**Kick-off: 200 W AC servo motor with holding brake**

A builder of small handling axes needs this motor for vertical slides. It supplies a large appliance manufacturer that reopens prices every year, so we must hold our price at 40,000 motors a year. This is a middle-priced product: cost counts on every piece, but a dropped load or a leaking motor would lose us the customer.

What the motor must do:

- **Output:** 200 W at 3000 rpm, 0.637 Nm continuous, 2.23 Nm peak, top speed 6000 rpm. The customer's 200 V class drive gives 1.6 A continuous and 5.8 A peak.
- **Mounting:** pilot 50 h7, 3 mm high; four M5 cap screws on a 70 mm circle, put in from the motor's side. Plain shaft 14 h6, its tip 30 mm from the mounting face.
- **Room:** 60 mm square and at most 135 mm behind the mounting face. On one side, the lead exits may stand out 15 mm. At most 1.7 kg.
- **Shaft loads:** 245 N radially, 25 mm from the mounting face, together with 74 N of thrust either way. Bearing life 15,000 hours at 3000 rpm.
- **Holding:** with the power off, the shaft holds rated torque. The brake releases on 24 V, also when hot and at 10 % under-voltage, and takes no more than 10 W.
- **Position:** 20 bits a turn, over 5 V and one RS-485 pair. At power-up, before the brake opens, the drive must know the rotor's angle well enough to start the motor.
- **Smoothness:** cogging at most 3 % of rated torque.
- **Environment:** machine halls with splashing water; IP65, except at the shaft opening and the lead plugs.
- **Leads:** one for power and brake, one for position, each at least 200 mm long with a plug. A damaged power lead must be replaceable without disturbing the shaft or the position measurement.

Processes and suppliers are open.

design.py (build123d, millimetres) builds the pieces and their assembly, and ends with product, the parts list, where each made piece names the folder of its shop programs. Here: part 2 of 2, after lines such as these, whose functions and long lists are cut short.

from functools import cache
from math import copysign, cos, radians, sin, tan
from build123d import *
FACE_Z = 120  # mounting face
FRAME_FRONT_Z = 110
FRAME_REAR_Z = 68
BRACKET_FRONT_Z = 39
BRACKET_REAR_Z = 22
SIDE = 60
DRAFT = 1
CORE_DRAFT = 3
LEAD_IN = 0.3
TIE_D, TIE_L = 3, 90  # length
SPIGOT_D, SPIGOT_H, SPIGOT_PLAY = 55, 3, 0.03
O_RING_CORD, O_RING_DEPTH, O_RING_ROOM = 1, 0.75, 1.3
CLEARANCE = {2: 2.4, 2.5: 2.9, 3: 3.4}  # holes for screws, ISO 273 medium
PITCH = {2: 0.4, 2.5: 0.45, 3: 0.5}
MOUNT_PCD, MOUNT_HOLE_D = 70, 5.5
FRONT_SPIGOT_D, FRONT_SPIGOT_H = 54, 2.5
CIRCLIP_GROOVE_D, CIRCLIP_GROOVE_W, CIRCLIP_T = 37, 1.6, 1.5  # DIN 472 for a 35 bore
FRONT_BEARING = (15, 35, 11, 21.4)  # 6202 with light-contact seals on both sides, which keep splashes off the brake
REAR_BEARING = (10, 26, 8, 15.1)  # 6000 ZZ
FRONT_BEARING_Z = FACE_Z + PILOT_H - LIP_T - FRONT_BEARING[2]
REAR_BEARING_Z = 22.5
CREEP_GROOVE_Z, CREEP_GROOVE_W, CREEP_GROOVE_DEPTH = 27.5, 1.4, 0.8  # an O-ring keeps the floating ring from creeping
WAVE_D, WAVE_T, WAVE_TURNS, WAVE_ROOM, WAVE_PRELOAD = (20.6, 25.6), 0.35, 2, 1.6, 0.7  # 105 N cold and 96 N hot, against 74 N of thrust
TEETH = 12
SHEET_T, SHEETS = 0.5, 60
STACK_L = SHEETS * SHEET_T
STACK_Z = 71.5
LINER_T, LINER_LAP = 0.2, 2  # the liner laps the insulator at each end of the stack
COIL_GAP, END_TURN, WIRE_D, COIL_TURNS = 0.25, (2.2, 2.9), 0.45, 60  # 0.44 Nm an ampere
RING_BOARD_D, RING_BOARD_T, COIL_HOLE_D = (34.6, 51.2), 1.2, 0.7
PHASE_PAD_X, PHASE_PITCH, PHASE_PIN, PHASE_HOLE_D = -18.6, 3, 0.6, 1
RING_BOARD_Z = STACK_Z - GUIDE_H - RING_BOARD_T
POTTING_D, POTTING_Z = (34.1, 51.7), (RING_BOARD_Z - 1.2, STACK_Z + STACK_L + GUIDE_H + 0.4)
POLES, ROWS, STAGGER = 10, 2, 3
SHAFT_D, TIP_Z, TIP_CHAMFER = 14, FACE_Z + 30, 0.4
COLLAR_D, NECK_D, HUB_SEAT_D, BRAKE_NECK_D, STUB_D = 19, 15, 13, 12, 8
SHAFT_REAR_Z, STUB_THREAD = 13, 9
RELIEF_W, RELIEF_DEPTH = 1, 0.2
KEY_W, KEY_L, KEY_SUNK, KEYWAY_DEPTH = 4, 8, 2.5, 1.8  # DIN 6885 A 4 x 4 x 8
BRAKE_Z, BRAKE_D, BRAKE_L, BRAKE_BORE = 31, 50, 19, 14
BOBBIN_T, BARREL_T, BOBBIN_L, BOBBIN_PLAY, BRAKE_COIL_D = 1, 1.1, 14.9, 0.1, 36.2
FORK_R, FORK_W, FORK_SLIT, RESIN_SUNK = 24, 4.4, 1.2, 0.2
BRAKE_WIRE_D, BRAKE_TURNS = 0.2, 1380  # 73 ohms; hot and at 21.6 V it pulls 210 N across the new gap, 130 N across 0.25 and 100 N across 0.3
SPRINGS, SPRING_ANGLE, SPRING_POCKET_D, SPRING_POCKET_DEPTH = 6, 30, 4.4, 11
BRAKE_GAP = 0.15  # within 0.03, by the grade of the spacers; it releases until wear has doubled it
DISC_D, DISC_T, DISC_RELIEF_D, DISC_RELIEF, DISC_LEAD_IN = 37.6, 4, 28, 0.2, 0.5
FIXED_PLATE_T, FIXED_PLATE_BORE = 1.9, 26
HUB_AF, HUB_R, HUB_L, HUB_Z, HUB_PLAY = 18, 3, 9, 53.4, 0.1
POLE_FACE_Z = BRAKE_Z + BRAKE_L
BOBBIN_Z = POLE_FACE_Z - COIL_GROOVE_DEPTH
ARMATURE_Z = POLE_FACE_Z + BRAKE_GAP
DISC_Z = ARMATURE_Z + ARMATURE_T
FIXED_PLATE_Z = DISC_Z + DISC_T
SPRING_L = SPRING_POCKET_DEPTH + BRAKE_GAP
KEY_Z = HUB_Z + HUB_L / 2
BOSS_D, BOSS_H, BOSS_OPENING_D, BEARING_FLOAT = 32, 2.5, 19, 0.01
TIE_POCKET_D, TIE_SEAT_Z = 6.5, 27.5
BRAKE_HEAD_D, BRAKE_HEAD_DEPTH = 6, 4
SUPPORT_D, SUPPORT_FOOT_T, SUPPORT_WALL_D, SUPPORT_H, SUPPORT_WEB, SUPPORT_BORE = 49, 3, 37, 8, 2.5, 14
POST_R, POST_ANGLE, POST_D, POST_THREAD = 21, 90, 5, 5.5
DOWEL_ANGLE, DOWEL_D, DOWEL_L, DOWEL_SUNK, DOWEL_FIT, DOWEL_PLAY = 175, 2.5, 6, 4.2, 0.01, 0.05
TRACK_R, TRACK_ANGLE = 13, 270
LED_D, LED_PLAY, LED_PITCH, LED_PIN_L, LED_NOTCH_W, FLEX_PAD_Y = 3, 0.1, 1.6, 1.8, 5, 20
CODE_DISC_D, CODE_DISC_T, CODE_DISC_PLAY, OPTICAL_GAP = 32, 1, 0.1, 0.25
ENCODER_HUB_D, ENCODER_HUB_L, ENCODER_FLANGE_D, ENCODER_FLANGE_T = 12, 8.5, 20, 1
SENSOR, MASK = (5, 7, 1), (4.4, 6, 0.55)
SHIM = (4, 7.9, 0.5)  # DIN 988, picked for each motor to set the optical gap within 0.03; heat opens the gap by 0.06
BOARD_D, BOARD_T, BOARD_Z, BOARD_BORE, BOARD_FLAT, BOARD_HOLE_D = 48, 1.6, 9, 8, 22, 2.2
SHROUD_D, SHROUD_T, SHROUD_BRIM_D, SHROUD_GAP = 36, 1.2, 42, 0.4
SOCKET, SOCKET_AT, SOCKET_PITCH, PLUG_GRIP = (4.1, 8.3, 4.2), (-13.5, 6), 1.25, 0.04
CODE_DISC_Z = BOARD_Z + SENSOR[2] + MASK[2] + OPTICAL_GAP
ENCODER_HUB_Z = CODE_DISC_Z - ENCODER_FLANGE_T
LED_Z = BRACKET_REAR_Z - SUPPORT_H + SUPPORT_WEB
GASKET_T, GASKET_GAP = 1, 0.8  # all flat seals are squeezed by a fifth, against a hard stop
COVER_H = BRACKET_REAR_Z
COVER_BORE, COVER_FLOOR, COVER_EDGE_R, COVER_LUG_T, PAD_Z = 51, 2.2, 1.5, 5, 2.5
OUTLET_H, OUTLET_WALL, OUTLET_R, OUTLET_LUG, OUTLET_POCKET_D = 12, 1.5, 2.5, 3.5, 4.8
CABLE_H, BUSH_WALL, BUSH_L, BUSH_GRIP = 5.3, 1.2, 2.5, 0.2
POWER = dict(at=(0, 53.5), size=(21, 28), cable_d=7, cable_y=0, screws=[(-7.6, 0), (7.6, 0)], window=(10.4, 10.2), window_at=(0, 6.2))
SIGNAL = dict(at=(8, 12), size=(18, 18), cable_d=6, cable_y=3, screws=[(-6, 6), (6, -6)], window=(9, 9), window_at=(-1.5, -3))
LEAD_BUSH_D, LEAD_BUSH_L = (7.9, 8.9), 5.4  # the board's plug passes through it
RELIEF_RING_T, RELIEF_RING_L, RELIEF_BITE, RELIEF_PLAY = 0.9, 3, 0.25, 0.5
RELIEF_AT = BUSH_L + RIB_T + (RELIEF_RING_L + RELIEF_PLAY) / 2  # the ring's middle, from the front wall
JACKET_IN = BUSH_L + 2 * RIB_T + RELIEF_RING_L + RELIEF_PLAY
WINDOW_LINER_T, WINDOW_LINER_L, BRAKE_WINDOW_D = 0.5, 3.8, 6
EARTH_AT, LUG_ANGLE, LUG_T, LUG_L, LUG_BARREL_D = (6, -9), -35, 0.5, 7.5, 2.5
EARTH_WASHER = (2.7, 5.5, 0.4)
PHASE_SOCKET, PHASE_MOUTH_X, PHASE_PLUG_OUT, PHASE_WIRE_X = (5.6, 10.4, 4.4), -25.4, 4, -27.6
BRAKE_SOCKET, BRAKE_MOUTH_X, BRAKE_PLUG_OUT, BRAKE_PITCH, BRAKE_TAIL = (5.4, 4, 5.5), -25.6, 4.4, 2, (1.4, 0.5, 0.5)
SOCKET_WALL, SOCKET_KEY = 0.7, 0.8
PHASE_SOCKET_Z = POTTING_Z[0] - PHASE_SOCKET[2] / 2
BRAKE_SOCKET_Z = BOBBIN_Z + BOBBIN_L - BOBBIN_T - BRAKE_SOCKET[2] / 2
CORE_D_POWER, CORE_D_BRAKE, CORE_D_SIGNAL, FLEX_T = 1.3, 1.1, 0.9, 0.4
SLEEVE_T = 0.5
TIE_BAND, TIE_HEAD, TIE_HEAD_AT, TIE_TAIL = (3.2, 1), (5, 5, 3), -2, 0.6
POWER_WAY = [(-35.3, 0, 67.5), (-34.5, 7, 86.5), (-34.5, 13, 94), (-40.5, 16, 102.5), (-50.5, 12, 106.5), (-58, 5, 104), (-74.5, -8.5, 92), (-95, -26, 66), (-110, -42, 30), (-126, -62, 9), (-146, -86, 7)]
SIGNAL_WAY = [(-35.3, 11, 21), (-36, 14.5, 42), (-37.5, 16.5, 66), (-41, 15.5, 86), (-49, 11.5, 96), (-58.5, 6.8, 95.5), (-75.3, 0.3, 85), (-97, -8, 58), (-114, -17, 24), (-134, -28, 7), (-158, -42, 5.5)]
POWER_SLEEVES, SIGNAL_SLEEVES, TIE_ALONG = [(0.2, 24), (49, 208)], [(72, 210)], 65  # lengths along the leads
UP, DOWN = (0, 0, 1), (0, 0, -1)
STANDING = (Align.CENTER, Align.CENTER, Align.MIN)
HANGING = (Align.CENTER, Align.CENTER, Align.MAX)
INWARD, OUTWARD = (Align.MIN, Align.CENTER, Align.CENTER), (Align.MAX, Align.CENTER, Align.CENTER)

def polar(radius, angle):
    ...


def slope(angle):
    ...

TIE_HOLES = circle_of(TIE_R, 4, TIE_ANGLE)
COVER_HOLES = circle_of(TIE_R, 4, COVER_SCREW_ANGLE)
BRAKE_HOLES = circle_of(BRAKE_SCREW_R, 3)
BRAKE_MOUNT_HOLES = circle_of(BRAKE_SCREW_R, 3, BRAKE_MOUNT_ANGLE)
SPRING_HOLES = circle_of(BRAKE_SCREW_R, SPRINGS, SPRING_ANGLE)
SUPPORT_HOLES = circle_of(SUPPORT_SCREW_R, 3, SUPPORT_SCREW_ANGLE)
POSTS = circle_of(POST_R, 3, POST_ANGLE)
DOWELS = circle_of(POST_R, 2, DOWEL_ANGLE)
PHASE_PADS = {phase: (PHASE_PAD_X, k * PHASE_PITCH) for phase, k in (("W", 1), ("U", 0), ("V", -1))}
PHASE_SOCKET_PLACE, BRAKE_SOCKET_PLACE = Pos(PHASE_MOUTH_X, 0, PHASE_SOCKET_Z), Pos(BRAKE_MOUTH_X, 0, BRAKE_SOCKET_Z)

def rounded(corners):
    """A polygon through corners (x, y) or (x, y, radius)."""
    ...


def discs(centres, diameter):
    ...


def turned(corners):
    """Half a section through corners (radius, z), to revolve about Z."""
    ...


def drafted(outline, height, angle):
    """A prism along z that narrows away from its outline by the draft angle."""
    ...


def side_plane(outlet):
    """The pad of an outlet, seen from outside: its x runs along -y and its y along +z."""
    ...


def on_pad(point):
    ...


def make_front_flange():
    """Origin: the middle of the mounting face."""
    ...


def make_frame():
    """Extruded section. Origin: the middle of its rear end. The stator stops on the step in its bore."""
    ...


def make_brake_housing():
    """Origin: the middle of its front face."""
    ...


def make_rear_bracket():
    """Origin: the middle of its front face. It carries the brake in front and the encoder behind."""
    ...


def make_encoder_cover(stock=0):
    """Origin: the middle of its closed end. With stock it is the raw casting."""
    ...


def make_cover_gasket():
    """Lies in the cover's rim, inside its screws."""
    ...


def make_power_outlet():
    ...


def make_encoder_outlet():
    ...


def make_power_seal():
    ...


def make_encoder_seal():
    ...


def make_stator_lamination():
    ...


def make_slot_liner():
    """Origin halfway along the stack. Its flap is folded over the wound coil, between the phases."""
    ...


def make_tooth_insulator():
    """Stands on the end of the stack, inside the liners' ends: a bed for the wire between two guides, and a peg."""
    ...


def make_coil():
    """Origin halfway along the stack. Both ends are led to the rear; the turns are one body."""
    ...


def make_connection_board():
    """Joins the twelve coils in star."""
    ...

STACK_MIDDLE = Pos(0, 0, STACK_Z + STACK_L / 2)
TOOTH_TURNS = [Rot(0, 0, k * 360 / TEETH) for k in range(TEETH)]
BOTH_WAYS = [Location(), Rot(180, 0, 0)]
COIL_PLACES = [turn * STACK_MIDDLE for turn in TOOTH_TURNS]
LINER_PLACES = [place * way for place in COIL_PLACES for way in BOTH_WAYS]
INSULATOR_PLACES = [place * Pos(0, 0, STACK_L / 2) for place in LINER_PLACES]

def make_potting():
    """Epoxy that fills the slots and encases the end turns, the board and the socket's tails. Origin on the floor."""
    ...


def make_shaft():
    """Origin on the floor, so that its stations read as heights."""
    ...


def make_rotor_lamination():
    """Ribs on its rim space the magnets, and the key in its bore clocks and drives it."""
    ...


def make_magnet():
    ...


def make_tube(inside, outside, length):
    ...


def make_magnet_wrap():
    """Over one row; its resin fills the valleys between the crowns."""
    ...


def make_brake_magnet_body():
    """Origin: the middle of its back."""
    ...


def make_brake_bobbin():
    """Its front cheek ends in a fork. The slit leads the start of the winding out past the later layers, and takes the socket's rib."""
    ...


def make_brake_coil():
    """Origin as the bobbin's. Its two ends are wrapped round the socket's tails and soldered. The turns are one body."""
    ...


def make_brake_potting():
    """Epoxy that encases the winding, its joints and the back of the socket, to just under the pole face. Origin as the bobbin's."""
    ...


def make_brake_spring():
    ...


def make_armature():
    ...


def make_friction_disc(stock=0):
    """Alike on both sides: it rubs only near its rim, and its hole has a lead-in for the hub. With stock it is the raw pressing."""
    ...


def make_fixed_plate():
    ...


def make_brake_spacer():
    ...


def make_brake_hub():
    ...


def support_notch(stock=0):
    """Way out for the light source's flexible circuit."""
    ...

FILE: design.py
def make_encoder_support(stock=0):
    """Origin on the rear bracket's face; it hangs toward the cover. With stock it is the raw casting."""
    post_l, web_top, draft = BRACKET_REAR_Z - BOARD_Z, SUPPORT_WEB - SUPPORT_H, slope(CORE_DRAFT)
    foot_r, wall_r, cored_r = SUPPORT_D / 2, SUPPORT_WALL_D / 2, BOSS_D / 2 - 0.6
    with BuildPart() as support:
        section = [(cored_r + (stock - web_top) * draft, stock), (foot_r + stock * draft, stock), (foot_r - SUPPORT_FOOT_T * draft, -SUPPORT_FOOT_T), (wall_r + 0.2, -SUPPORT_FOOT_T, 0.8),
                   (wall_r, -SUPPORT_H), (SUPPORT_BORE / 2, -SUPPORT_H), (SUPPORT_BORE / 2 + SUPPORT_WEB * draft, web_top), (cored_r, web_top, 0.5)]
        revolve(turned(section), Axis.Z)
        add(drafted(Pos(0, 0, -SUPPORT_FOOT_T) * discs(POSTS + DOWELS, POST_D + 0.5), SUPPORT_FOOT_T - post_l - stock, 1.5))
        add(support_notch(stock), mode=Mode.SUBTRACT)
        if not stock:
            pilot = [(0, 0), (BOSS_D / 2 + LEAD_IN, 0), (BOSS_D / 2, -LEAD_IN), (BOSS_D / 2, -SUPPORT_FOOT_T), (0, -SUPPORT_FOOT_T)]
            revolve(turned(pilot), Axis.Z, mode=Mode.SUBTRACT)
            with Locations(polar(TRACK_R, TRACK_ANGLE)):
                Hole((LED_D + LED_PLAY) / 2)
            with Locations(*SUPPORT_HOLES):
                Hole(CLEARANCE[2.5] / 2)
            with Locations((0, 0, -post_l)):
                with Locations(*POSTS):
                    Cylinder(2 / 2, POST_THREAD + 1.2, align=STANDING, mode=Mode.SUBTRACT)
                with Locations(*DOWELS):
                    Cylinder((DOWEL_D - DOWEL_FIT) / 2, DOWEL_SUNK, align=STANDING, mode=Mode.SUBTRACT)
                    Cylinder(DOWEL_D / 2 - 0.1, DOWEL_SUNK + 1, align=STANDING, mode=Mode.SUBTRACT)
    return support.part


def make_disc_shroud():
    """Keeps dust and stray light off the disc. Origin on the support's web; it ends just short of the board."""
    height = BRACKET_REAR_Z - SUPPORT_H - BOARD_Z - SHROUD_GAP
    with BuildPart() as shroud:
        r, lean = SHROUD_D / 2, height * slope(DRAFT)
        section = [(r - SHROUD_T, 0), (SHROUD_BRIM_D / 2, 0), (SHROUD_BRIM_D / 2, -SHROUD_T), (r, -SHROUD_T, 0.4), (r - lean, -height), (r - SHROUD_T - lean, -height)]
        revolve(turned(section), Axis.Z)
        with Locations(*POSTS, *DOWELS, *SUPPORT_HOLES):
            Hole(POST_D / 2 + 0.3)
    return shroud.part


def hub_outline():
    """Corners (radius, z) of the encoder hub, from its screw hole round the outside and into its bore."""
    r, seat = ENCODER_HUB_D / 2, SHAFT_REAR_Z - SHIM[2] - ENCODER_HUB_Z
    return [(CLEARANCE[3] / 2, 0), (ENCODER_FLANGE_D / 2, 0), (ENCODER_FLANGE_D / 2, ENCODER_FLANGE_T), (r, ENCODER_FLANGE_T), (r, ENCODER_HUB_L - LEAD_IN), (r - LEAD_IN, ENCODER_HUB_L),
            (STUB_D / 2 + LEAD_IN, ENCODER_HUB_L), (STUB_D / 2, ENCODER_HUB_L - LEAD_IN), (STUB_D / 2, seat), (CLEARANCE[3] / 2, seat)]


def make_encoder_hub():
    """Its screw clamps it on the shim and the shaft's end once the disc's U, V and W tracks are aligned with the magnets."""
    with BuildPart() as hub:
        revolve(turned(hub_outline()), Axis.Z)
    return hub.part


def make_code_disc():
    """Its play on the hub is room for centring: the tracks are set true to the hub's bore within 0.005 before the glue is cured."""
    return make_tube(ENCODER_HUB_D + CODE_DISC_PLAY, CODE_DISC_D, CODE_DISC_T)


BOARD_PLACE = Pos(0, 0, BOARD_Z) * Rot(180, 0, 0)  # its parts face the cover, its sensor the disc


def on_board(point):
    return point[0], -point[1]


def make_encoder_board():
    """Two dowels locate it; the mask is aligned to their holes before its glue is cured."""
    with BuildPart() as board:
        with BuildSketch():
            Circle(BOARD_D / 2)
            with Locations((0, BOARD_FLAT)):
                Rectangle(BOARD_D, BOARD_D, align=(Align.CENTER, Align.MIN), mode=Mode.SUBTRACT)
            Circle(BOARD_BORE / 2, mode=Mode.SUBTRACT)
            with Locations(*map(on_board, POSTS)):
                Circle(BOARD_HOLE_D / 2, mode=Mode.SUBTRACT)
            with Locations(*map(on_board, DOWELS)):
                Circle((DOWEL_D + DOWEL_PLAY) / 2, mode=Mode.SUBTRACT)
        extrude(amount=BOARD_T)
    return board.part


def make_block(size):
    with BuildPart() as block:
        Box(*size, align=STANDING)
    return block.part


def make_light_source():
    """Origin under its flange; it shines toward -z."""
    with BuildPart() as led:
        Cylinder(LED_D / 2, 3.5, align=HANGING)
        fillet(led.edges().sort_by(Axis.Z)[0], 1.2)
        Cylinder(LED_D / 2 + 0.4, 0.8, align=STANDING)
        with GridLocations(LED_PITCH, 0, 2, 1):
            Box(0.4, 0.4, LED_PIN_L, align=STANDING)
    return led.part


def make_board_socket():
    """Its mouth faces -x."""
    with BuildPart() as socket:
        Box(*SOCKET, align=HANGING)
        with Locations((-0.5, 0, -0.6)):
            Box(SOCKET[0] - 1, SOCKET[1] - 1.4, SOCKET[2] - 1.2, align=HANGING, mode=Mode.SUBTRACT)
    return socket.part


def make_board_plug():
    """Origin as the socket's. Its latch is left off."""
    with BuildPart() as plug:
        with Locations((SOCKET[0] / 2 - 1, 0, -0.6)):
            Box(5.2, SOCKET[1] - 1.4 + PLUG_GRIP, SOCKET[2] - 1.2, align=(Align.MAX, Align.CENTER, Align.MAX))
    return plug.part


# ======== Sockets and plugs of stator and brake. Origin: the middle of the socket's mouth, which faces -x


def plug_section(socket, grip=0):
    """One corner is cut off as a key."""
    y, z = [(size + grip) / 2 - SOCKET_WALL for size in socket[1:]]
    return Plane.YZ * rounded([(-y, -z), (y, -z), (y, z - SOCKET_KEY), (y - SOCKET_KEY, z), (-y, z)])


def socket_shell(socket):
    with BuildPart() as shell:
        Box(*socket, align=INWARD)
        extrude(plug_section(socket), socket[0] - SOCKET_WALL, dir=(1, 0, 0), mode=Mode.SUBTRACT)
        chamfer(shell.faces().sort_by(Axis.X)[0].inner_wires()[0].edges(), LEAD_IN)
    return shell.part


def make_phase_socket():
    """It stands on two feet, clear of the coil ends; its three tails bend into the board behind it."""
    deep, wide, high = PHASE_SOCKET
    tail_x, feet = PHASE_PAD_X - PHASE_MOUTH_X, RING_BOARD_Z - POTTING_Z[0]
    with BuildPart() as socket:
        add(socket_shell(PHASE_SOCKET))
        with Locations((0, 0, high / 2)):
            with GridLocations(0, wide - 1, 1, 2):
                Box(deep, 1, feet, align=(Align.MIN, Align.CENTER, Align.MIN))
        with GridLocations(0, PHASE_PITCH, 1, len(PHASE_PADS)):
            with Locations((deep, 0)):
                Box(tail_x - deep + PHASE_PIN / 2, PHASE_PIN, PHASE_PIN, align=INWARD)
            with Locations((tail_x, 0)):
                Box(PHASE_PIN, PHASE_PIN, high / 2 + feet + RING_BOARD_T, align=STANDING)
    return socket.part


def make_brake_socket():
    """Its rib slides into the bobbin's fork."""
    deep, _, high = BRAKE_SOCKET
    with BuildPart() as socket:
        add(socket_shell(BRAKE_SOCKET))
        with Locations((deep, 0, high / 2)):
            Box(deep / 2, FORK_SLIT - 0.1, BOBBIN_T, align=(Align.MAX, Align.CENTER, Align.MIN))
        with Locations(*[(deep, 0, side * BRAKE_PITCH / 2) for side in (-1, 1)]):
            Box(*BRAKE_TAIL, align=INWARD)
    return socket.part


def make_inner_plug(socket, out):
    """Crimped on the power lead's cores. Its latch is left off."""
    with BuildPart() as plug:
        extrude(Pos(-out, 0, 0) * plug_section(socket, PLUG_GRIP), out + socket[0] - SOCKET_WALL, dir=(1, 0, 0))
    return plug.part


# ======== Standard parts


def make_inner_ring(bore, outside, width, ring_d):
    """Stepped at both ends, under the shields or seals."""
    step = ring_d / 2 - 1
    with BuildPart() as ring:
        revolve(turned([(bore / 2, 0), (step, 0), (step, 0.8), (ring_d / 2, 0.8), (ring_d / 2, width - 0.8), (step, width - 0.8), (step, width), (bore / 2, width)]), Axis.Z)
    return ring.part


def make_outer_ring(bore, outside, width, ring_d, sealed=False):
    """With balls, cage and shields or seals as one body. The seals' lips are drawn just clear of the inner ring that they touch."""
    r, rim, gap, lip = outside / 2, outside / 2 - 2, ring_d / 2 + 0.1, ring_d / 2 - (0.9 if sealed else 0.4)
    half = [(gap, 0.7), (lip, 0.7), (lip, 0.3), (rim, 0.3), (rim, 0), (r - 0.3, 0), (r, 0.3)]
    with BuildPart() as ring:
        revolve(turned(half + [(x, width - z) for x, z in half[::-1]]), Axis.Z)
    return ring.part


def make_circlip():
    with BuildPart() as clip:
        with BuildSketch():
            Circle(CIRCLIP_GROOVE_D / 2)
            with Locations((0.7, 0)):
                Circle(CIRCLIP_GROOVE_D / 2 - 2.7, mode=Mode.SUBTRACT)
            lugs = [polar(CIRCLIP_GROOVE_D / 2 - 3, angle) for angle in (-20, 20)]
            with Locations(*lugs):
                Circle(2.4)
                Circle(1.25, mode=Mode.SUBTRACT)
            Polygon((0, 0), polar(SIDE, -12), polar(SIDE, 12), align=None, mode=Mode.SUBTRACT)
        extrude(amount=CIRCLIP_T)
    return clip.part


def make_wave_washer():
    """Three waves, drawn higher than its room by its preload. Its nested turns are one body."""
    height = WAVE_ROOM + WAVE_PRELOAD - WAVE_TURNS * WAVE_T
    rims = [Edge.make_spline([(*polar(d / 2, a), height / 2 * (1 + cos(radians(3 * a)))) for a in range(0, 360, 10)], periodic=True) for d in WAVE_D]
    with BuildPart() as washer:
        add(Solid.extrude(Face.make_surface_from_curves(*rims), (0, 0, WAVE_TURNS * WAVE_T)))
    return washer.part


def make_o_ring(bore):
    with BuildPart() as ring:
        Torus((bore + O_RING_CORD) / 2, O_RING_CORD / 2)
    return ring.part


def make_key():
    with BuildPart() as key:
        with BuildSketch(Plane.YZ):
            SlotOverall(KEY_L, KEY_W, rotation=90)
        extrude(amount=KEY_W)
    return key.part


def make_dowel():
    """ISO 2338."""
    with BuildPart() as dowel:
        Cylinder(DOWEL_D / 2, DOWEL_L, align=STANDING)
        chamfer(dowel.edges().filter_by(GeomType.CIRCLE), 0.1 * DOWEL_D)
    return dowel.part


def make_cap_screw(d, length):
    """ISO 4762."""
    head_d, socket = {2.5: (4.5, 2), 3: (5.5, 2.5)}[d]
    with BuildPart() as screw:
        Cylinder(head_d / 2, d, align=STANDING)
        Cylinder(d / 2, length, align=HANGING)
        chamfer([screw.edges().sort_by(Axis.Z)[k] for k in (0, -1)], 0.1 * d)
        with BuildSketch(Plane.XY.offset(d)):
            RegularPolygon(socket / 2, 6, major_radius=False)
        extrude(amount=-0.55 * d, mode=Mode.SUBTRACT)
    return screw.part


def make_pan_screw(d, length):
    """ISO 7045."""
    head_h = {2: 1.6, 2.5: 2.1}[d]
    with BuildPart() as screw:
        Cylinder(d, head_h, align=STANDING)
        fillet(screw.edges().sort_by(Axis.Z)[-1], 0.55 * head_h)
        Cylinder(d / 2, length, align=HANGING)
        chamfer(screw.edges().sort_by(Axis.Z)[0], 0.1 * d)
        with BuildSketch(Plane.XY.offset(head_h)):
            Rectangle(d, 0.2 * d)
            Rectangle(0.2 * d, d)
        extrude(amount=-0.55 * head_h, mode=Mode.SUBTRACT)
    return screw.part


def make_lead_bush():
    """Lines the encoder cover's window."""
    return make_tube(*LEAD_BUSH_D, LEAD_BUSH_L)


def make_window_liner():
    """Covers the edge of the window that the phase cores pass."""
    with BuildPart() as liner:
        with BuildSketch():
            RectangleRounded(*POWER["window"], OUTLET_R)
            offset(amount=-WINDOW_LINER_T, mode=Mode.SUBTRACT)
        extrude(amount=-WINDOW_LINER_L)
    return liner.part


def make_relief_ring(outlet):
    """Crimped to a hexagon, which bites into the jacket; it lies between the outlet's ribs. Origin at its middle."""
    with BuildPart() as ring:
        with BuildSketch():
            RegularPolygon(outlet["cable_d"] / 2 + RELIEF_RING_T, 6, major_radius=False)
            Circle(outlet["cable_d"] / 2 - RELIEF_BITE, mode=Mode.SUBTRACT)
        extrude(amount=RELIEF_RING_L / 2, both=True)
    return ring.part


def make_earth_washer():
    """Its teeth are left off."""
    return make_tube(*EARTH_WASHER)


def make_earth_lug():
    """Its barrel points along +y."""
    with BuildPart() as lug:
        with BuildSketch():
            Circle(2.6)
            Rectangle(2.4, LUG_L, align=(Align.CENTER, Align.MIN))
            Circle(2.7 / 2, mode=Mode.SUBTRACT)
        extrude(amount=LUG_T)
        with BuildSketch(Plane.XZ.offset(-LUG_L)):
            with Locations((0, LUG_BARREL_D / 2 + 0.05)):
                Circle(LUG_BARREL_D / 2)
                Circle(CORE_D_POWER / 2, mode=Mode.SUBTRACT)
        extrude(amount=4)
    return lug.part


# ======== Leads


@cache
def lead(name):
    """The centre line of a lead: it leaves its outlet upward and ends level at its plug."""
    way = {"power": POWER_WAY, "signal": SIGNAL_WAY}[name]
    last = Vector(way[-1]) - Vector(way[-2])
    return Edge.make_spline(way, tangents=[UP, Vector(last.X, last.Y, 0).normalized()], scale=False)


def across(name, along):
    """The plane across a lead, so many millimetres from its outlet."""
    line = lead(name)
    return Plane(line @ (along / line.length), z_dir=line % (along / line.length))


def tie_plane():
    """Across the power lead, x toward the encoder lead; and the distance between the two."""
    plane = across("power", TIE_ALONG)
    other = min((lead("signal") @ (k / 600) for k in range(120, 300)), key=lambda p: abs(plane.to_local_coords(p).Z)) - plane.origin
    return Plane(plane.origin, x_dir=other - plane.z_dir * other.dot(plane.z_dir), z_dir=plane.z_dir), other.length


def make_cable_tie():
    width, thickness = TIE_BAND
    radius = POWER["cable_d"] / 2 + SLEEVE_T
    apart = tie_plane()[1]
    with BuildPart() as tie:
        with BuildSketch():
            with Locations((apart / 2, 0)):
                SlotCenterToCenter(apart, 2 * (radius + thickness))
                SlotCenterToCenter(apart, 2 * radius, mode=Mode.SUBTRACT)
        extrude(amount=width / 2, both=True)
        with Locations((TIE_HEAD_AT, radius + TIE_HEAD[2] / 2, 0)):
            head = Box(TIE_HEAD[0], TIE_HEAD[2], TIE_HEAD[1], mode=Mode.PRIVATE)
        add(head.fillet(0.7, head.edges()))
        # The cut end of the strap stands out of the head
        with Locations((TIE_HEAD_AT - thickness, radius + TIE_HEAD[2], 0)):
            Box(thickness, 2 * TIE_TAIL, width)
    return tie.part


def plug_place(name):
    line = lead(name)
    return Plane(line @ 1, x_dir=line % 1, z_dir=UP).location


def make_power_plug():
    """Six keyed silos and two latches; the lead enters at the origin, along +x."""
    height = 2 * POWER_WAY[-1][2]
    with BuildPart() as plug:
        Box(16, 20, height, align=(Align.MIN, Align.CENTER, Align.CENTER))
        fillet(plug.edges().filter_by(Axis.X), 1)
        with BuildSketch(Plane.YZ.offset(16)):
            with GridLocations(6.35, 6.35, 3, 2):
                Circle(2.7)
            with Locations((6.35, 3.175)):
                Rectangle(5.4, 5.4)
            with GridLocations(6.35, 6.35, 3, 2):
                Circle(1.7, mode=Mode.SUBTRACT)
        extrude(amount=11)
        with BuildSketch():
            with BuildLine():
                Polyline((8, 10), (3, 13.5), (4, 14.5), (10, 12), (22, 12), (22, 13), (25, 10.8), (11, 10.8), (11, 10), close=True)
            make_face()
            mirror(about=Plane.XZ)
        extrude(amount=2.5, both=True)
    return plug.part


def make_encoder_plug():
    """Hood with a keyed six-way mouth; the lead enters at the origin, along +x."""
    height = 2 * SIGNAL_WAY[-1][2]
    with BuildPart() as plug:
        for x, width, high in ((0, 9, 9), (9, 18, height), (33, 18, height)):
            with BuildSketch(Plane.YZ.offset(x)):
                RectangleRounded(width, high, 2.5)
        loft(ruled=True)
        with BuildSketch(Plane.YZ.offset(33)):
            Polygon((-5.5, -2.7), (3.5, -2.7), (5.5, -1), (5.5, 1), (3.5, 2.7), (-5.5, 2.7), align=None)
        extrude(amount=-7, mode=Mode.SUBTRACT)
    return plug.part


def run(d, finish, *points):
    """A cable on the housing through (point, direction) pairs."""
    return {"d": d, "finish": finish, "through": [["housing", [round(v, 2) for v in at], [round(v, 3) for v in way]] for at, way in points]}


def jacket(name, outlet, sleeves):
    """A lead from its anchorage to its plug, and the PVC sleeves that guard it."""
    line, d = lead(name), outlet["cable_d"]

    def stretch(start, end):
        count = round((end - start) / 9)
        return [(line @ t, line % t) for t in ((start + (end - start) * k / count) / line.length for k in range(count + 1))]

    return [run(d, "#d6c998 plastic", (line @ 0 - Vector(0, 0, JACKET_IN), UP), *stretch(0, line.length)),
            *[run(d + 2 * SLEEVE_T, "#cdc6ae plastic", *stretch(*span)) for span in sleeves]]


EARTH_PLACE = side_plane(POWER).location * Pos(on_pad(EARTH_AT)) * Rot(0, 0, LUG_ANGLE)


def cores():
    """The single wires inside the outlets and the encoder. The power lead's end in two plugs and the earth lug, and are joined from outside."""
    x, inward = -SIDE / 2 - CABLE_H, (1, 0, 0)
    end, under_plug, bend = POWER_WAY[0][2] - JACKET_IN, PHASE_SOCKET_Z - PHASE_SOCKET[2] / 2 + SOCKET_WALL, (PHASE_WIRE_X - x) / 2
    wires = []
    for (_, y), colour in zip(PHASE_PADS.values(), ("blue", "red", "white")):
        wires.append(run(CORE_D_POWER, f"{colour} plastic", ((x, 0.6 * y, end), DOWN), ((x + bend, 0.75 * y, under_plug - bend - 0.2), inward), ((PHASE_WIRE_X, y, under_plug), UP)))
    mouth, seat = [(EARTH_PLACE * Pos(0, along, LUG_BARREL_D / 2 + 0.05)).position for along in (LUG_L, LUG_L - 3)]
    barrel = (seat - mouth).normalized()
    wires.append(run(CORE_D_POWER, "green plastic", ((x - 1.9, 0, end), DOWN), ((x - 1.2, 0, end - 4.5), (0.5, 0, -1)), (mouth, barrel), (seat, barrel)))
    for side in (-1, 1):
        z = BRAKE_SOCKET_Z + side * BRAKE_PITCH / 2
        wires.append(run(CORE_D_BRAKE, "black plastic", ((x - 1.5, 1.3 * side, end), DOWN), ((x - 1.5, 1.3 * side, z + 6), DOWN), ((BRAKE_MOUTH_X - BRAKE_PLUG_OUT, 0, z), inward)))
    end, plug_x, plug_z = SIGNAL_WAY[0][2] - JACKET_IN, SOCKET_AT[0] - SOCKET[0], BOARD_Z - BOARD_T - SOCKET[2] / 2
    window_y, window_z = (middle + off for middle, off in zip(SIGNAL["at"], SIGNAL["window_at"]))
    for k, colour in zip([SOCKET_PITCH * (way - 1.5) for way in range(4)], ("red", "black", "light blue", "white")):
        wires.append(run(CORE_D_SIGNAL, f"{colour} plastic", ((x, SIGNAL_WAY[0][1] + k, end), DOWN), ((x + 1.6, window_y + 2.2 + k, window_z + 0.6), (0.8, -0.7, -0.7)),
                         ((-SIDE / 2, window_y + 0.3 + k, window_z - 1.4), (1, -0.2, -0.35)), ((LEAD_BUSH_L - SIDE / 2, window_y + k, window_z - 2.7), (1, 0, -0.2)),
                         ((plug_x, SOCKET_AT[1] + k, plug_z), inward)))
    top, out = LED_Z + LED_PIN_L - FLEX_T / 2, -BOARD_FLAT - 2
    for x in (-LED_PITCH / 2, LED_PITCH / 2):
        wires.append(run(FLEX_T, "#c87818 plastic", ((x, -TRACK_R - 0.2, top), (0, -1, 0)), ((x, out + 2.5, top), (0, -1, 0)), ((x, out, top - 2.5), DOWN),
                         ((x, out, BOARD_Z - 0.2), DOWN), ((x, out + 2, BOARD_Z - BOARD_T - 0.6), (0, 1, 0)), ((x, -FLEX_PAD_Y, BOARD_Z - BOARD_T - FLEX_T / 2), (0, 1, 0.2))))
    return wires


def copies(name, count, first=1):
    return [f"{name}-{k}" for k in range(first, first + count)]


if __name__ == "__main__":
    stator_lamination, rotor_lamination, magnet, wrap = make_stator_lamination(), make_rotor_lamination(), make_magnet(), make_magnet_wrap()
    rear_o_ring, spring, spacer = make_o_ring(SPIGOT_D), make_brake_spring(), make_brake_spacer()
    tie_screw, m3x10, m25x14, m25x10 = make_cap_screw(TIE_D, TIE_L), make_cap_screw(3, 10), make_cap_screw(2.5, 14), make_cap_screw(2.5, 10)
    m2x6, dowel = make_pan_screw(2, 6), make_dowel()
    from_rear, behind_bush = Rot(180, 0, 0), Pos(0, 0, -RELIEF_AT)
    power_pad, signal_pad = side_plane(POWER).location, side_plane(SIGNAL).location
    track = Rot(0, 0, TRACK_ANGLE) * Pos(TRACK_R, 0)
    rows, row_sheets = [Pos(0, 0, STACK_Z + k * STACK_L / ROWS) * Rot(0, 0, (k - 0.5) * STAGGER) for k in range(ROWS)], SHEETS // ROWS

    assembly = Compound(children=[
        Pos(0, 0, FACE_Z) * make_front_flange(),  # Front flange-1
        Pos(0, 0, FRAME_REAR_Z) * make_frame(),  # Frame-1
        Pos(0, 0, FRAME_REAR_Z) * make_brake_housing(),  # Brake housing-1
        Pos(0, 0, BRACKET_FRONT_Z) * make_rear_bracket(),  # Rear bracket-1
        Location() * make_encoder_cover(),  # Encoder cover-1
        Pos(0, 0, COVER_H - (GASKET_GAP + GASKET_T) / 2) * make_cover_gasket(),  # Cover gasket-1
        Pos(0, 0, FRAME_FRONT_Z - O_RING_DEPTH / 2) * make_o_ring(FRONT_SPIGOT_D),  # Front O-ring-1
        *[Pos(0, 0, z + O_RING_DEPTH / 2) * rear_o_ring for z in (FRAME_REAR_Z, BRACKET_FRONT_Z)],  # Rear O-ring
        *[Pos(x, y, TIE_SEAT_Z) * from_rear * tie_screw for x, y in TIE_HOLES],  # Tie screw
        *[Pos(x, y, COVER_H - COVER_LUG_T) * from_rear * m25x10 for x, y in COVER_HOLES],  # Cover screw
        *[turn * Pos(0, 0, STACK_Z + k * SHEET_T) * stator_lamination for turn in TOOTH_TURNS for k in range(SHEETS)],  # Stator lamination
        *[place * make_slot_liner() for place in LINER_PLACES],  # Slot liner
        *[place * make_tooth_insulator() for place in INSULATOR_PLACES],  # Tooth insulator
        *[place * make_coil() for place in COIL_PLACES],  # Stator coil
        Pos(0, 0, RING_BOARD_Z) * make_connection_board(),  # Connection board-1
        PHASE_SOCKET_PLACE * make_phase_socket(),  # Phase socket-1
        Location() * make_potting(),  # Potting-1
        Location() * make_shaft(),  # Shaft-1
        *[STACK_MIDDLE * way * Pos(0, 0, k * SHEET_T) * rotor_lamination for way in BOTH_WAYS[::-1] for k in range(row_sheets)],  # Rotor lamination
        *[row * Rot(0, 0, k * 360 / POLES) * magnet for row in rows for k in range(POLES)],  # Magnet
        *[row * wrap for row in rows],  # Magnet wrap
        Pos(0, 0, FRONT_BEARING_Z) * make_inner_ring(*FRONT_BEARING),  # Front bearing inner ring-1
        Pos(0, 0, FRONT_BEARING_Z) * make_outer_ring(*FRONT_BEARING, sealed=True),  # Front bearing outer ring-1
        Pos(0, 0, FRONT_BEARING_Z - CIRCLIP_GROOVE_W) * make_circlip(),  # Circlip-1
        Pos(0, 0, REAR_BEARING_Z) * make_inner_ring(*REAR_BEARING),  # Rear bearing inner ring-1
        Pos(0, 0, REAR_BEARING_Z) * make_outer_ring(*REAR_BEARING),  # Rear bearing outer ring-1
        Pos(0, 0, CREEP_GROOVE_Z) * make_o_ring(REAR_BEARING[1]),  # Bearing O-ring-1
        Pos(0, 0, REAR_BEARING_Z - WAVE_ROOM - WAVE_PRELOAD / 2) * make_wave_washer(),  # Wave washer-1
        Pos(HUB_SEAT_D / 2 - KEY_SUNK, 0, KEY_Z) * make_key(),  # Key-1
        Pos(0, 0, HUB_Z) * make_brake_hub(),  # Brake hub-1
        Pos(0, 0, BRAKE_Z) * make_brake_magnet_body(),  # Brake magnet body-1
        Pos(0, 0, BOBBIN_Z) * make_brake_bobbin(),  # Brake bobbin-1
        Pos(0, 0, BOBBIN_Z) * make_brake_coil(),  # Brake coil-1
        BRAKE_SOCKET_PLACE * make_brake_socket(),  # Brake socket-1
        Pos(0, 0, BOBBIN_Z) * make_brake_potting(),  # Brake potting-1
        *[Pos(x, y, ARMATURE_Z - SPRING_L) * spring for x, y in SPRING_HOLES],  # Brake spring
        Pos(0, 0, ARMATURE_Z) * make_armature(),  # Armature-1
        Pos(0, 0, DISC_Z + DISC_T / 2) * make_friction_disc(),  # Friction disc-1
        Pos(0, 0, FIXED_PLATE_Z) * make_fixed_plate(),  # Fixed plate-1
        *[Pos(x, y, POLE_FACE_Z) * spacer for x, y in BRAKE_HOLES],  # Brake spacer
        *[Pos(x, y, FIXED_PLATE_Z + FIXED_PLATE_T) * m25x14 for x, y in BRAKE_HOLES],  # Plate screw
        *[Pos(x, y, BRACKET_REAR_Z + BRAKE_HEAD_DEPTH) * from_rear * m3x10 for x, y in BRAKE_MOUNT_HOLES],  # Brake screw
        Pos(0, 0, BRACKET_REAR_Z) * make_encoder_support(),  # Encoder support-1
        *[Pos(x, y, BRACKET_REAR_Z - SUPPORT_FOOT_T) * from_rear * m25x10 for x, y in SUPPORT_HOLES],  # Support screw
        Pos(*polar(TRACK_R, TRACK_ANGLE), LED_Z) * make_light_source(),  # Light source-1
        *[Pos(x, y, BOARD_Z + DOWEL_SUNK - DOWEL_L) * dowel for x, y in DOWELS],  # Board dowel
        Pos(0, 0, SHAFT_REAR_Z - SHIM[2]) * make_tube(*SHIM),  # Gap shim-1
        Pos(0, 0, ENCODER_HUB_Z) * make_encoder_hub(),  # Encoder hub-1
        Pos(0, 0, CODE_DISC_Z) * make_code_disc(),  # Code disc-1
        Pos(0, 0, ENCODER_HUB_Z) * from_rear * m3x10,  # Hub screw-1
        Pos(0, 0, BRACKET_REAR_Z - SUPPORT_H) * make_disc_shroud(),  # Disc shroud-1
        BOARD_PLACE * make_encoder_board(),  # Encoder board-1
        track * Pos(0, 0, BOARD_Z) * make_block(SENSOR),  # Photo sensor-1
        track * Pos(0, 0, BOARD_Z + SENSOR[2]) * make_block(MASK),  # Fixed mask-1
        Pos(*SOCKET_AT, BOARD_Z - BOARD_T) * make_board_socket(),  # Board socket-1
        Pos(*SOCKET_AT, BOARD_Z - BOARD_T) * make_board_plug(),  # Board plug-1
        *[Pos(x, y, BOARD_Z - BOARD_T) * from_rear * m2x6 for x, y in POSTS],  # Board screw
        power_pad * Pos(on_pad(POWER["window_at"])) * make_window_liner(),  # Window liner-1

        PHASE_SOCKET_PLACE * make_inner_plug(PHASE_SOCKET, PHASE_PLUG_OUT),  # Phase plug-1
        BRAKE_SOCKET_PLACE * make_inner_plug(BRAKE_SOCKET, BRAKE_PLUG_OUT),  # Brake plug-1
        EARTH_PLACE * make_earth_lug(),  # Earth lug-1
        EARTH_PLACE * Pos(0, 0, LUG_T) * make_earth_washer(),  # Earth washer-1
        EARTH_PLACE * Pos(0, 0, LUG_T + EARTH_WASHER[2]) * make_pan_screw(2.5, 4),  # Earth screw-1
        Pos(POWER_WAY[0]) * behind_bush * make_relief_ring(POWER),  # Power relief ring-1
        Pos(SIGNAL_WAY[0]) * behind_bush * make_relief_ring(SIGNAL),  # Encoder relief ring-1
        signal_pad * Pos(*on_pad(SIGNAL["window_at"]), -LEAD_BUSH_L) * make_lead_bush(),  # Lead bush-1
        power_pad * make_power_seal(),  # Power seal-1
        power_pad * make_power_outlet(),  # Power outlet-1
        signal_pad * make_encoder_seal(),  # Encoder seal-1
        signal_pad * make_encoder_outlet(),  # Encoder outlet-1
        *[side_plane(outlet).location * Pos(*on_pad(at), OUTLET_LUG) * m2x6 for outlet in (POWER, SIGNAL) for at in outlet["screws"]],  # Outlet screw
        tie_plane()[0].location * make_cable_tie(),  # Cable tie-1
        plug_place("power") * make_power_plug(),  # Power plug-1
        plug_place("signal") * make_encoder_plug(),  # Encoder plug-1
    ])

    def made(name, material, finish, **more):
        return {name: {"folder": name.lower().replace(" ", "_"), "material": material, "finish": finish, **more}}

    def bought(name, what, finish=None, material=None, grams=None, **more):
        return {name: {key: value for key, value in dict(bought=what, finish=finish, material=material, grams=grams, **more).items() if value is not None}}

    def put(names, way=None, travel=30, **more):
        return {"put": [names] if isinstance(names, str) else names, **({"from": list(way), "travel": travel} if way else {}), **more}

    def pack(name, sheets, way):
        """Stacked and interlocked in the stamping die, one sheet a stroke; it leaves the press as one part."""
        return {"group": name, "steps": [put(sheets[0]), *[put(sheet, way, 5) for sheet in sheets[1:]]]}, [[a, b, "press"] for a, b in zip(sheets, sheets[1:])]

    def segment(k):
        """One wound tooth."""
        sheets, liners, caps = copies("Stator lamination", SHEETS, k * SHEETS + 1), copies("Slot liner", 2, 2 * k + 1), copies("Tooth insulator", 2, 2 * k + 1)
        core, joins = pack(f"tooth pack {k + 1}", sheets, UP)
        steps = [put(f"@tooth pack {k + 1}"), put(caps[0], UP, 10), put(caps[1], DOWN, 10), put(liners, UP, 45), put(f"Stator coil-{k + 1}", in_place="wound")]
        joins += [[f"Stator coil-{k + 1}", caps[0], "tie"], [f"Stator coil-{k + 1}", "Connection board-1", "solder"]]
        # Liners and insulators are trapped under the coil, and only the potting bonds them
        joins += [*[[liner, sheets[SHEETS // 2], "glue"] for liner in liners], [caps[0], sheets[-1], "glue"], [caps[1], sheets[0], "glue"]]
        # The frame is not glued but shrunk, at 200 C, onto the closed ring of segments
        joins += [[sheets[SHEETS // 2], "Frame-1", "glue"]]
        return [core, {"group": f"segment {k + 1}", "steps": steps}], joins

    segments = [segment(k) for k in range(TEETH)]
    rotor_sheets, magnets = copies("Rotor lamination", SHEETS), copies("Magnet", ROWS * POLES)
    rotor_packs = [pack("rear pack", rotor_sheets[:row_sheets], DOWN), pack("front pack", rotor_sheets[row_sheets:], UP)]
    middle_sheets = rotor_sheets[row_sheets // 2 - 1], rotor_sheets[row_sheets + row_sheets // 2]
    OUT, IN = (-1, 0, 0), (1, 0, 0)

    product = {
        "name": "AC servo motor 200 W with brake",
        "yearly": 40000,
        "pieces": {
            **made("Front flange", "aluminium A380", "aluminium"),
            **made("Frame", "aluminium 6063-T6", "#26282c paint"),
            **made("Brake housing", "aluminium A380", "#26282c paint"),
            **made("Rear bracket", "aluminium A380", "#26282c paint"),
            **made("Encoder cover", "aluminium A380", "#26282c paint"),
            **made("Cover gasket", "rubber NBR", "black rubber"),
            **made("Power outlet", "PBT-GF30 V0", "black plastic"),
            **made("Encoder outlet", "PBT-GF30 V0", "black plastic"),
            **made("Power seal", "rubber NBR", "black rubber"),
            **made("Encoder seal", "rubber NBR", "black rubber"),
            **made("Stator lamination", "electrical steel M400-50A", "steel"),
            **made("Tooth insulator", "PBT-GF30 V0", "#e6e0cc plastic"),
            **made("Connection board", "FR4", "green plastic"),
            **made("Shaft", "steel C45", "steel"),
            **made("Rotor lamination", "electrical steel M400-50A", "steel"),
            **made("Brake hub", "sintered steel", "blackened steel"),
            **made("Brake magnet body", "sintered steel", "blackened steel"),  # soft magnetic pure iron
            **made("Brake bobbin", "PBT-GF30 V0", "#e6e0cc plastic"),
            **made("Brake spring", "spring steel", "steel"),
            **made("Armature", "steel DC01", "nickel"),
            **made("Friction disc", "bakelite", "#5a4a38 plastic"),  # a phenolic brake lining with a friction of 0.35, and 0.3 at least when worn
            **made("Fixed plate", "steel DC01", "nickel"),
            **made("Brake spacer", "free-cutting steel 11SMnPb30", "steel"),
            **made("Encoder support", "aluminium A380", "aluminium"),
            **made("Disc shroud", "PBT-GF30 V0", "black plastic"),
            **made("Encoder hub", "aluminium 6061-T6", "aluminium"),
            **made("Encoder board", "FR4", "green plastic"),
            **bought("Stator coil", f"enamelled copper wire {WIRE_D} mm, {COIL_TURNS} turns", "copper", "copper", 7.6),
            **bought("Slot liner", f"creased slot insulation, PET film {LINER_T} x 18, cut to {STACK_L + 2 * LINER_LAP:g}", "white plastic", "PET", 0.17, flexible=True),
            **bought("Brake coil", f"enamelled copper wire {BRAKE_WIRE_D} mm, {BRAKE_TURNS} turns, 24 V 8 W", "copper", "copper", 38),
            **bought("Magnet", "NdFeB N42SH arc magnet, crowned, 15 x 8 x 2.8", "nickel", "neodymium", 2.25),
            **bought("Potting", "epoxy potting resin, class B", "#3a3430 plastic", "epoxy", 16),
            **bought("Brake potting", "epoxy potting resin, class B", "#3a3430 plastic", "epoxy", 1.5),
            **bought("Magnet wrap", "glass-fibre tape with epoxy, 0.2 x 15", "#c9b868 plastic", "glass fibre", 1.7),
            **bought("Front bearing inner ring", "BEARING 6202"),
            **bought("Front bearing outer ring", "BEARING 6202"),  # ordered with light-contact seals on both sides, not with shields
            **bought("Rear bearing inner ring", "BEARING 6000"),
            **bought("Rear bearing outer ring", "BEARING 6000"),
            **bought("Circlip", "circlip DIN 472 35 x 1.5", "blackened steel", "spring steel", 3.5, flexible=True),
            **bought("Wave washer", "wave washer 25.6 x 20.6, two nested turns of 0.35, for a 26 bore, 150 N/mm", "blackened steel", "spring steel", 1, flexible=True),
            **bought("Key", "parallel key DIN 6885 A 4 x 4 x 8", "steel", "steel C45", 0.9),
            **bought("Front O-ring", "ORING 54x1"),
            **bought("Rear O-ring", "ORING 55x1"),
            **bought("Bearing O-ring", "ORING 26x1"),
            **bought("Board dowel", "ISO2338 2.5x6"),
            **bought("Gap shim", "shim ring DIN 988 4 x 8, picked from 0.1 to 0.9 in steps of 0.05", "steel", "steel", 0.15),
            **bought("Tie screw", "extra long socket cap screw M3 x 90, class 10.9", "blackened steel", "steel", 5.4,
                     threads=[{"male": True, "d": TIE_D, "pitch": PITCH[TIE_D], "from": [0, 0, 18 - TIE_L], "to": [0, 0, -TIE_L]}]),
            **bought("Cover screw", "ISO4762 M2.5x10", "blackened steel"),
            **bought("Plate screw", "ISO4762 M2.5x14", "blackened steel"),
            **bought("Brake screw", "ISO4762 M3x10", "blackened steel"),
            **bought("Hub screw", "ISO4762 M3x10"),
            **bought("Support screw", "ISO4762 M2.5x10", "blackened steel"),
            **bought("Board screw", "ISO7045 M2x6"),
            **bought("Outlet screw", "ISO7045 M2x6"),
            **bought("Earth screw", "ISO7045 M2.5x4"),
            **bought("Earth lug", "ring terminal M2.5 for 0.5 mm2, earth", "tin", "copper", 0.2),
            **bought("Earth washer", "serrated lock washer DIN 6798 A 2.7", "zinc steel", "spring steel", 0.05),
            **bought("Lead bush", "insulating tube 8.9 x 0.5, cut to 5.4", "white plastic", "PA6", 0.08),
            **bought("Power relief ring", "hexagon crimp sleeve for a 7 mm cable, 3 long", "brass", "brass", 0.85),
            **bought("Encoder relief ring", "hexagon crimp sleeve for a 6 mm cable, 3 long", "brass", "brass", 0.7),
            **bought("Window liner", "nylon edging strip 3.8 x 0.5, cut to 36", "white plastic", "PA6", 0.08, flexible=True),
            **bought("Phase socket", "keyed angled board socket, 3 ways, 3 mm pitch, 250 V 7 A", "black plastic", "PBT-GF30 V0", 0.4),
            **bought("Phase plug", "keyed latching plug with side entry, 3 ways, 3 mm pitch, 250 V 7 A", "white plastic", "PBT-GF30 V0", 0.5),
            **bought("Brake socket", "keyed coil socket with wrapping tails, 2 ways, 2 mm pitch, 100 V 2 A", "black plastic", "PBT-GF30 V0", 0.15),
            **bought("Brake plug", "keyed latching plug, 2 ways, 2 mm pitch, 100 V 2 A", "white plastic", "PBT-GF30 V0", 0.15),
            **bought("Code disc", "encoder disc, chrome on glass, 32 x 12 x 1, 512 lines, index, and U, V, W commutation tracks for 5 pole pairs", "chrome", "glass", 1.7),
            **bought("Fixed mask", "encoder mask, chrome on glass, 6 x 4.4 x 0.55, with gratings for four phases and windows for index, U, V, W and monitor", "clear", "glass", 0.04),
            **bought("Photo sensor", "photodiode array, 7 x 5: sine and cosine with their complements, index, U, V, W and light monitor", "dark grey plastic", "epoxy", 0.1),
            **bought("Light source", "infrared emitter 850 nm 20 mA with collimating lens", "clear", "epoxy", 0.1),
            **bought("Board socket", "JST GH socket SM04B-GHS-TB, 4 ways", "orange plastic", "PA6", 0.2),
            **bought("Board plug", "JST GH plug GHR-04V-S, 4 ways", "white plastic", "PA6", 0.1),
            **bought("Cable tie", "cable tie 3.2 x 100, cut short", "black plastic", "PA6", 0.4, flexible=True),
            **bought("Power plug", "keyed power plug, 6 ways, 6.35 pitch, 600 V 9 A", "white plastic", "PA6", 7),
            **bought("Encoder plug", "keyed shielded encoder plug, 6 ways", "black plastic", "PBT-GF30", 9),
        },
        "bodies": {
            "housing": ["Front flange-1"],
            # The friction disc turns with the hub, and also floats along it by the brake's gap
            "rotor": ["Shaft-1", *rotor_sheets, *magnets, *copies("Magnet wrap", ROWS), "Front bearing inner ring-1", "Rear bearing inner ring-1", "Key-1", "Brake hub-1", "Friction disc-1",
                      "Gap shim-1", "Encoder hub-1", "Code disc-1", "Hub screw-1"],
            "armature": ["Armature-1"],
        },
        # Every screw but the earth screw goes in with threadlocker, which is not listed as a join
        "joins": [
            *[join for _, joins in segments for join in joins],
            *[join for _, joins in rotor_packs for join in joins],
            *[[sheet, "Shaft-1", "glue"] for sheet in rotor_sheets[:-round(RELIEF_W / SHEET_T)]],
            # Each magnet is bonded to all thirty sheets of its pack, and listed with the middle one
            *[[name, middle_sheets[k // POLES], "glue"] for k, name in enumerate(magnets)],
            ["Potting-1", "Connection board-1", "glue"], *[[f"Magnet wrap-{k + 1}", magnets[k * POLES], "glue"] for k in range(ROWS)],
            ["Front bearing inner ring-1", "Shaft-1", "press"], ["Rear bearing inner ring-1", "Shaft-1", "press"], ["Brake hub-1", "Shaft-1", "glue"],
            ["Brake bobbin-1", "Brake magnet body-1", "glue"], ["Brake coil-1", "Brake bobbin-1", "tie"],
            ["Brake socket-1", "Brake bobbin-1", "glue"], ["Brake coil-1", "Brake socket-1", "solder"], ["Brake potting-1", "Brake magnet body-1", "glue"],
            ["Phase socket-1", "Connection board-1", "solder"], ["Window liner-1", "Brake housing-1", "glue"], ["Front bearing outer ring-1", "Front flange-1", "glue"],
            *[[name, "Encoder support-1", "press"] for name in copies("Board dowel", len(DOWELS))],
            ["Code disc-1", "Encoder hub-1", "glue"], ["Light source-1", "Encoder support-1", "glue"], ["Disc shroud-1", "Encoder support-1", "glue"],
            ["Photo sensor-1", "Encoder board-1", "solder"], ["Fixed mask-1", "Photo sensor-1", "glue"],
            ["Board socket-1", "Encoder board-1", "solder"], ["Lead bush-1", "Encoder cover-1", "glue"],
            *[[f"{name} plug-1", f"{name} socket-1", "press"] for name in ("Board", "Phase", "Brake")],  # each is held by its own latch
        ],
        "joints": [
            {"name": "shaft", "type": "hinge", "on": "housing", "moves": "rotor", "at": [0, 0, FACE_Z], "axis": [0, 0, 1], "after": {"brake release": BRAKE_GAP}},
            # No axis of the controller: the brake coil pulls it in, and the springs return it
            {"name": "brake release", "type": "slide", "on": "housing", "moves": "armature", "at": [0, 0, ARMATURE_Z], "axis": [0, 0, -1], "range": [0, BRAKE_GAP]},
        ],
        "stops": [
            {"joint": "brake release", "at": 0, "between": ["Armature-1", "Friction disc-1"]},
            {"joint": "brake release", "at": BRAKE_GAP, "between": ["Armature-1", "Brake magnet body-1"]},
        ],
        "springs": [{"copy": f"Brake spring-{k + 1}", "from": ["housing", [x, y, ARMATURE_Z - SPRING_L]], "to": ["armature", [x, y, ARMATURE_Z]]} for k, (x, y) in enumerate(SPRING_HOLES)],
        "drives": [{"joint": "shaft", "by": ["Stator lamination-1", "Magnet-1"], "rated": 0.637, "peak": 2.23, "speed": 36000, "brake": True}],
        "tools": [{"on": "Shaft-1", "at": [0, 0, TIP_Z], "payload_kg": 7.5}],  # the shaft's rated thrust of 74 N
        # The drive stands in its own cabinet and feeds both plugs:
        # - U, V, W: 200 V class, 1.6 A rated, 5.8 A peak; power lead, three 0.5 mm2 cores to the phase plug (7 A), its socket on the connection board, and the twelve coils in star
        # - earth: power lead, green core to the lug under its own screw in the brake housing
        # - brake: 24 V, 0.33 A from the cabinet's brake relay; power lead, two black cores to the brake plug and its socket on the coil. Without power the springs hold the shaft
        # - encoder: 5 V, 0.15 A and one RS-485 pair; encoder lead, four cores to the board's plug. At power-up the U, V and W tracks give the pole position, with the brake still on
        # - light source: about 8 mA, regulated by the encoder board, through the two tracks of a flexible circuit. The board's circuits for this and for the position have still to be worked out
        # Fuses, current limit and stop circuit are the drive's: a stop blocks the phases and drops the brake relay.
        "cables": [*jacket("power", POWER, POWER_SLEEVES), *jacket("signal", SIGNAL, SIGNAL_SLEEVES), *cores()],
        "order": [
            *[group for groups, _ in segments for group in groups],
            {"group": "stator", "steps": [
                put("@segment 1"), *[put(f"@segment {k}", UP, 45) for k in range(2, TEETH + 1)], put("Connection board-1", DOWN, 10), put("Phase socket-1", DOWN, 10),
                put("Potting-1", in_place="poured"), put("Frame-1", UP, 50)]},
            *[group for group, _ in rotor_packs],
            {"group": "rotor", "steps": [
                put("Shaft-1"), put("@front pack", DOWN, 95), put("@rear pack", DOWN, 80), put(magnets[POLES:], UP, 20), put(magnets[:POLES], DOWN, 20),
                *[put(name, in_place="wound") for name in copies("Magnet wrap", ROWS)], put("Key-1", IN, 10), put("Brake hub-1", DOWN, 55)]},
            # The friction disc is centred and clocked on a square mandrel while the plate is screwed down; from then on the springs hold it so
            {"group": "brake", "steps": [
                put("Brake bobbin-1"), put("Brake coil-1", in_place="wound"), put("Brake socket-1", OUT, 10), put("Brake magnet body-1", DOWN, 20),
                put("Brake potting-1", in_place="poured"), put(copies("Brake spring", SPRINGS), UP, 15),
                put(copies("Brake spacer", 3), UP, 10), put("Armature-1", UP, 10), put("Friction disc-1", UP, 10), put("Fixed plate-1", UP, 10), put(copies("Plate screw", 3), UP, 15)]},
            {"group": "rotor with brake", "steps": [
                put("@rotor"),
                put("@brake", DOWN, 50),  # applied, by hand force and in plain view; the shaft is turned until the hub slides in
                put(["Rear bearing inner ring-1", "Rear bearing outer ring-1"], DOWN, 25)]},  # pressed by its inner ring, with the bare output end on the anvil
            {"group": "brake housing", "steps": [put("Brake housing-1"), put("Window liner-1", OUT, 10)]},
            {"group": "rear end", "steps": [put("Rear bracket-1"), put("Wave washer-1", UP, 25), put("Bearing O-ring-1", UP, 20), put("Rear O-ring-2", UP, 25)]},
            {"group": "disc", "steps": [put("Encoder hub-1"), put("Code disc-1", UP, 10), put("Gap shim-1", UP, 10)]},
            {"group": "support", "steps": [put("Encoder support-1"), put(copies("Board dowel", len(DOWELS)), DOWN, 10), put("Light source-1", UP, 12), put("Disc shroud-1", DOWN, 10)]},
            {"group": "board", "steps": [put("Encoder board-1"), put("Photo sensor-1", UP, 5), put("Fixed mask-1", UP, 5), put("Board socket-1", DOWN, 5)]},
            {"group": "cover", "steps": [put("Encoder cover-1"), put("Cover gasket-1", UP, 5), put("Lead bush-1", OUT, 10)]},
            {"group": "earth screw", "steps": [put("Earth screw-1"), put("Earth washer-1", IN, 6)]},
            put("Front flange-1"),
            put(["Front bearing inner ring-1", "Front bearing outer ring-1"], DOWN, 20),
            put("Circlip-1", DOWN, 10),
            put("Front O-ring-1", DOWN, 10),
            put("@stator", DOWN, 20),
            put("@rotor with brake", DOWN, 100),  # guided through the stator and pressed by the shaft's end; a sleeve in the pilot's opening backs the front inner ring
            put("Rear O-ring-1", DOWN, 60),
            put("@brake housing", DOWN, 65),
            put("@rear end", DOWN, 35),  # it slides over the floating bearing; the shaft turns the brake to its screws
            put(copies("Brake screw", 3), DOWN, 25),
            put(copies("Tie screw", 4), DOWN, 100),
            put("@support", DOWN, 15),
            put(copies("Support screw", 3), DOWN, 20),
            put("@disc", DOWN, 15),
            put("Hub screw-1", DOWN, 15),
            put("@board", DOWN, 10),
            put(copies("Board screw", 3), DOWN, 12),
            put("Board plug-1", OUT, 12),
            put("@cover", DOWN, 25),
            put(copies("Cover screw", 4), DOWN, 30),
            put(["Phase plug-1", "Brake plug-1"], OUT, 15),
            put("Earth lug-1", OUT, 10),
            put("@earth screw", OUT, 10),
            # Seals and rings are threaded onto their leads beforehand, and come with them
            put(["Power seal-1", "Encoder seal-1"], OUT, 15),
            put(["Power relief ring-1", "Encoder relief ring-1"], OUT, 15),
            put(["Power outlet-1", "Encoder outlet-1"], OUT, 15),
            put(copies("Outlet screw", 4), OUT, 20),
            put("Cable tie-1", in_place="tied"),
            put(["Power plug-1", "Encoder plug-1"], UP, 20),
        ],
        "show": [
            {"move": {"brake release": BRAKE_GAP}, "seconds": 0.4},
            {"move": {"shaft": 90}, "seconds": 0.6},
            {"move": {"shaft": 180}, "seconds": 0.6},
            {"move": {"shaft": 1440}, "seconds": 2.2, "steady": True},
            {"move": {"shaft": 0}, "seconds": 1.8},
            {"move": {"brake release": 0}, "seconds": 0.4},
        ],
        "spec": {
            "grams": 1500, "size": [None, None, TIP_Z], "volts": 200, "watts": 200,
            "ip": 65,  # except the shaft's opening and the two plugs
            "mates": [["Front flange-1", f"PCD {MOUNT_PCD}"]],
            "loads": [{"on": "Shaft-1", "newtons": 245, "way": [1, 0, 0], "at": [0, 0, TIP_Z - 5]}, {"on": "Shaft-1", "newtons": 74, "way": [0, 0, -1], "at": [0, 0, TIP_Z]},
                      {"joint": "shaft", "newton_metres": 2.23}],
        },
    }
